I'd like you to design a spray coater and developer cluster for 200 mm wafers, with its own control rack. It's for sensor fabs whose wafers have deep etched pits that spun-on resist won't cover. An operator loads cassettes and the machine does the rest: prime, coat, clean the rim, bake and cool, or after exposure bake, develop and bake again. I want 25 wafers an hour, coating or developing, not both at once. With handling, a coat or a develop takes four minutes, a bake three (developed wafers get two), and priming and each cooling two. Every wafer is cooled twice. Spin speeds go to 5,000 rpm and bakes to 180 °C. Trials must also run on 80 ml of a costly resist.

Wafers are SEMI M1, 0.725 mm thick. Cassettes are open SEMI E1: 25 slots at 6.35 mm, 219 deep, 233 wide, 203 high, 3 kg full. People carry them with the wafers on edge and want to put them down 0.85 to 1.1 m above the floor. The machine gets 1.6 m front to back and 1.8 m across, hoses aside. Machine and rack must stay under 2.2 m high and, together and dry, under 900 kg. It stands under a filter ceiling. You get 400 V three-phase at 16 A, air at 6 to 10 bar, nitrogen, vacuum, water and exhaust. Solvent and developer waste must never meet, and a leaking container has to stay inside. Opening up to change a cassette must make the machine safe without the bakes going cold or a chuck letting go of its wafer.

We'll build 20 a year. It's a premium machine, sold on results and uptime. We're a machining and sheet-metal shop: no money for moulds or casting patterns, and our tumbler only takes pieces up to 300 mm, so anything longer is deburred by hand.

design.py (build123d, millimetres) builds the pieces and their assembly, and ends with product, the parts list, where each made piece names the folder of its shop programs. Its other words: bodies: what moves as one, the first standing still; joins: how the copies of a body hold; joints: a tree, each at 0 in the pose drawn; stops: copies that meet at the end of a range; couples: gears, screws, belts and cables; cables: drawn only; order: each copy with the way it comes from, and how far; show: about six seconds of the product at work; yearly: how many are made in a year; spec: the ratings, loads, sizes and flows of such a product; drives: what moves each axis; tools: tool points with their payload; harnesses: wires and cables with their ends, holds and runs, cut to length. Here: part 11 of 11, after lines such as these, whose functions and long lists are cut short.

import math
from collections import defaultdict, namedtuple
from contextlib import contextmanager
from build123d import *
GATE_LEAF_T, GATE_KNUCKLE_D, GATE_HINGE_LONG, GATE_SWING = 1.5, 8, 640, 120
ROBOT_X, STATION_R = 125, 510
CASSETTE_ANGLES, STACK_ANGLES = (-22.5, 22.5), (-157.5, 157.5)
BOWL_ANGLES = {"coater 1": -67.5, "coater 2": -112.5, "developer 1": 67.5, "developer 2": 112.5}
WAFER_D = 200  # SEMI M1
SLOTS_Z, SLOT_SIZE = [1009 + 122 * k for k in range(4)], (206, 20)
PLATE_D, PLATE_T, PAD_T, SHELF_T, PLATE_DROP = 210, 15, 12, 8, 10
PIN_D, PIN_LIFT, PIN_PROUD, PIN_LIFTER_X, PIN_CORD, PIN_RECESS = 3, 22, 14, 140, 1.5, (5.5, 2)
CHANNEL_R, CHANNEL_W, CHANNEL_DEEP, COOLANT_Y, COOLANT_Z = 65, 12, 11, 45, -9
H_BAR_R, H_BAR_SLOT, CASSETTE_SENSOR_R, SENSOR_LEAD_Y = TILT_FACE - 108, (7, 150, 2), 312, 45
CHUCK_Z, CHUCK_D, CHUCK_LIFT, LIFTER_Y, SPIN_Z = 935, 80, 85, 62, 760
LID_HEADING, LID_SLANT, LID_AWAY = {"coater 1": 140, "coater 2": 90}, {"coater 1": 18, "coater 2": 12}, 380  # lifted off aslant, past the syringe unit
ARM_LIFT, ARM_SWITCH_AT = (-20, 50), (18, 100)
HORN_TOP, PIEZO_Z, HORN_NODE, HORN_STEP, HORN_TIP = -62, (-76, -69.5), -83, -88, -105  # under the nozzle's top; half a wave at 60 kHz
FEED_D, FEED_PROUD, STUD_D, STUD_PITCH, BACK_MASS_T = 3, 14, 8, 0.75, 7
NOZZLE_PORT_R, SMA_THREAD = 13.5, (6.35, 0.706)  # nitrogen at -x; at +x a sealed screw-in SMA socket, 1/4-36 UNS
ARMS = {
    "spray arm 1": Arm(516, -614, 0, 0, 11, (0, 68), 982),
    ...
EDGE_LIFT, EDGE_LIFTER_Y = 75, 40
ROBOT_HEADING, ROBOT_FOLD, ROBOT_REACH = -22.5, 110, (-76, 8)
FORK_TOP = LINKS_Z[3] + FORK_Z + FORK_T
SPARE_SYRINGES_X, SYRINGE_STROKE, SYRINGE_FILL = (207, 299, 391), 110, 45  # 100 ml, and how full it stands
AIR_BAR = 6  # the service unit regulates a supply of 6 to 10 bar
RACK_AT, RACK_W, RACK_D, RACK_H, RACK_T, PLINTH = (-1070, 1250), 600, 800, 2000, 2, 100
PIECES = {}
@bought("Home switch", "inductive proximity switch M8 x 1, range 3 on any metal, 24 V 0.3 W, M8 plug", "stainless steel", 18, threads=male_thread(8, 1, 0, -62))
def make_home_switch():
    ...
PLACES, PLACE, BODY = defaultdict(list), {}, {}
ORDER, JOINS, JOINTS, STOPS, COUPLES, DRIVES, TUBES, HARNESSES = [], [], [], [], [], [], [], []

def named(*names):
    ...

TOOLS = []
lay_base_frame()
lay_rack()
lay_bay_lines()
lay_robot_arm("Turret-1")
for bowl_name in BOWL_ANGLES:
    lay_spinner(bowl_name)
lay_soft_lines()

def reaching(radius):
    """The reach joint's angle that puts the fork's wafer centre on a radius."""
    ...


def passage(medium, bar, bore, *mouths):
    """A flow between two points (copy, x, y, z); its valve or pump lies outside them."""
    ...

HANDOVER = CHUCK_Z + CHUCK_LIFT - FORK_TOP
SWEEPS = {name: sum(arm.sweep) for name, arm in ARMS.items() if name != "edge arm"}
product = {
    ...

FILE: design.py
    "pieces": PIECES,
    "bodies": {body: [copy for copy in BODY if BODY[copy] == body] for body in dict.fromkeys(BODY.values())},
    "joins": JOINS,
    "joints": JOINTS,
    "stops": STOPS,
    "couples": COUPLES,
    "drives": DRIVES,
    "tools": TOOLS,
    # Supply: 400 V three-phase, 16 A, by a 5 x 2.5 cable through the rack's gland to X1, isolator Q1 and residual current breaker F0; RACK_WIRES lists the rack's wires.
    # Always on, through F1: computer (230 V 1.3 A) and G1, whose 24 V 20 A go through the fuses of X4 to the process board's logic and the safety controller, and on to the switched circuits.
    # Fuses of X4: 10 A for the process board (7.2 A), 10 A for the axis boards (8 A), 5 A for safety controller, coils and locks (3.1 A).
    # Stop buttons (3), guard locks of side doors (5), front doors (2) and gate, and the lower doors' sensors (2): two 24 V channels each, by the safety looms in conduits 6 and 7, to safety controller A1.
    # A stop button, or a guard that is unlocked or open: A1 at once cuts valve terminals, pumps, generators, axis boards and dump valve, and trips the wired safe stops of spin drives and robot controller.
    # Only a stop button also drops K1 and K2, 0.5 s later, which cut the mains of spin drives, robot controller and heaters; through a cassette change the plates stay hot and the controller up.
    # The locks open 1 s after the safe stops. Nothing comes back on until the reset button on the rack has been pressed and let go.
    # The dispense valves shut by their springs, the cans are vented, check valves shut bubbler and purge line and hold chuck lifts, edge lift and priming lid where they are, and chuck vacuum stays on.
    # Robot controller: 230 V 2.2 A through F2. Lift with its brake and home switch, turn and reach: 48 V, 4.5 A at most, one hybrid cable a motor, conduits 1 and 2.
    # Spin drives (2): 230 V 3.5 A through F2 and X2, by the tower power harnesses in conduits 9 and 10. Spin motors (4): 2.8 A, a screened motor cable and a screened encoder cable each.
    # Axis boards (2), 24 V 4 A, and dump valve, 0.2 A: by the same harnesses. From the boards arm lifts (4) and swings (5) with their home switches, syringe slide, jog buttons and refill valve, 2 A at most.
    # Heaters (4): 230 V 3.5 A each through F3, solid-state relay V1, X3, conduit 8, thermostat and thermal fuse. Their Pt100 go through conduit 3 to the process board.
    # CAN and fused 24 V, 1.3 A at most, from the process board through conduits 4 and 5: spin drives' logic; and, switched by A1, valve terminals (2), pump controllers (2), ultrasonic generators (2).
    # Dampers (5) and beacon: 24 V 0.1 A from the process board's outputs, by the developer bus and the developer safety loom.
    # Fans (3), cylinder switches (11), float switches (2), leak sensors (2), lid sensors (2) and cassette sensors (2): 24 V from the M8 ports of the valve terminals.
    # Earth: a stud on the rack's plate, one on its back, one in the bay (6 mm2, conduit 10), and a core in every mains cable.
    # Dosing pumps (2): 0.8 A a phase, and 0.1 A for each purge and selector valve, from their controllers. Piezos (2): 15 W by coax from the generators.
    # Air and nitrogen at 6 bar, and vacuum: through the service unit to both valve terminals, and on to cylinders (11), chucks, nozzles, cans, bubbler, priming lid and its ejector.
    "cables": TUBES,
    "harnesses": HARNESSES,
    "order": ORDER,
    "show": [
        {"move": {"coater 1 lid": LID_AWAY, "coater 2 lid": LID_AWAY, "load gate": GATE_SWING}, "seconds": 0.4},
        {"move": {"cassette 2 tilt": 90}, "seconds": 0.3},
        {"move": {"cassette 2 tilt": 0}, "seconds": 0.3},
        {"move": {"load gate": 0}, "seconds": 0.3},
        {"move": {"robot lift": HANDOVER}, "seconds": 0.3},
        {"move": {"robot reach": reaching(H_BAR_R)}, "seconds": 0.4},
        {"move": {"robot reach": 0}, "seconds": 0.4},
        {"move": {"robot turn": BOWL_ANGLES["coater 1"] - ROBOT_HEADING, "coater 1 chuck lift": CHUCK_LIFT}, "seconds": 0.4},
        {"move": {"robot reach": reaching(STATION_R)}, "seconds": 0.5},
        {"move": {"robot reach": 0, "edge arm lift": EDGE_LIFT, **{f"{name} lift": ARM_LIFT[1] - ARMS[name].lift for name in SWEEPS}}, "seconds": 0.5},
        {"move": {"coater 1 chuck lift": 0, "robot lift": SLOTS_Z[2] - FORK_TOP, "robot turn": STACK_ANGLES[0] - ROBOT_HEADING}, "seconds": 0.8},
        {"move": {**{f"{name} swing": angle for name, angle in SWEEPS.items()}, **{f"{name} spin": 360 for name in BOWL_ANGLES},
                  "syringe": SYRINGE_FILL / 2, "robot reach": reaching(STATION_R), "hot plate 3 pins": PIN_LIFT}, "seconds": 1},
        {"move": {**{f"{name} swing": 0 for name in SWEEPS}, **{f"{name} spin": 720 for name in BOWL_ANGLES},
                  "syringe": SYRINGE_FILL, "robot reach": 0, "edge arm swing": -32}, "seconds": 1},
    ],
    "spec": {
        "grams": 750000,
        "size": [None, None, RACK_H],
        "volts": 400,
        "watts": 6000,
        "wafer": WAFER_D,
        "rpm": 6000,
        "range_c": [18, 200],
        "hot": {copy: 200 for copy in named("Heater pad")},
        "wetted": named("White bowl", "Coater bowl", "Developer bowl", "Insert ring", "Coater splash ring", "Developer splash ring", "Wash lid", "Drain pipe",
                        "Parking cup", "Horn", "Tail manifold", "Head manifold", "Developer nozzle", "Edge needle", "White splash ring", "Bowl collar", "Feed tube",
                        "Developer block", "Solvent block", "Developer chuck"),
        "loads": [{"in": copy, "bar": AIR_BAR} for copy in named("Chuck cylinder body", "Edge cylinder body", "Pin cylinder body", "Lid cylinder body")],
        "flows": [
            passage("air", -0.8, 4, ("Chuck-1", 0, 0, -3), ("Spin motor case-1", 0, 0, -157)),
            passage("photoresist", 1, 1.5, ("Feed tube-1", 0, 0, FEED_PROUD - 2), ("Horn-1", 0, 0, HORN_TIP + 3)),
            passage("nitrogen", 0.5, 2, ("Nozzle housing-1", -NOZZLE_PORT_R, 0, -3), ("Gas shroud-1", 6, 0, HORN_TIP + 5)),
            passage("water", 3, 6, *[("Cool plate-1", PLATE_D / 2 - 16, y, COOLANT_Z) for y in (-COOLANT_Y, COOLANT_Y)]),
        ],
        "meets": ["photoresist", "PGMEA", "TMAH developer", "DI water"],
        "mates": [["Hot plate-1", "wafer pocket 200"], ["Cool plate-1", "wafer pocket 200"], ["Blank panel 3U-1", "rack 19"]],
    },
}
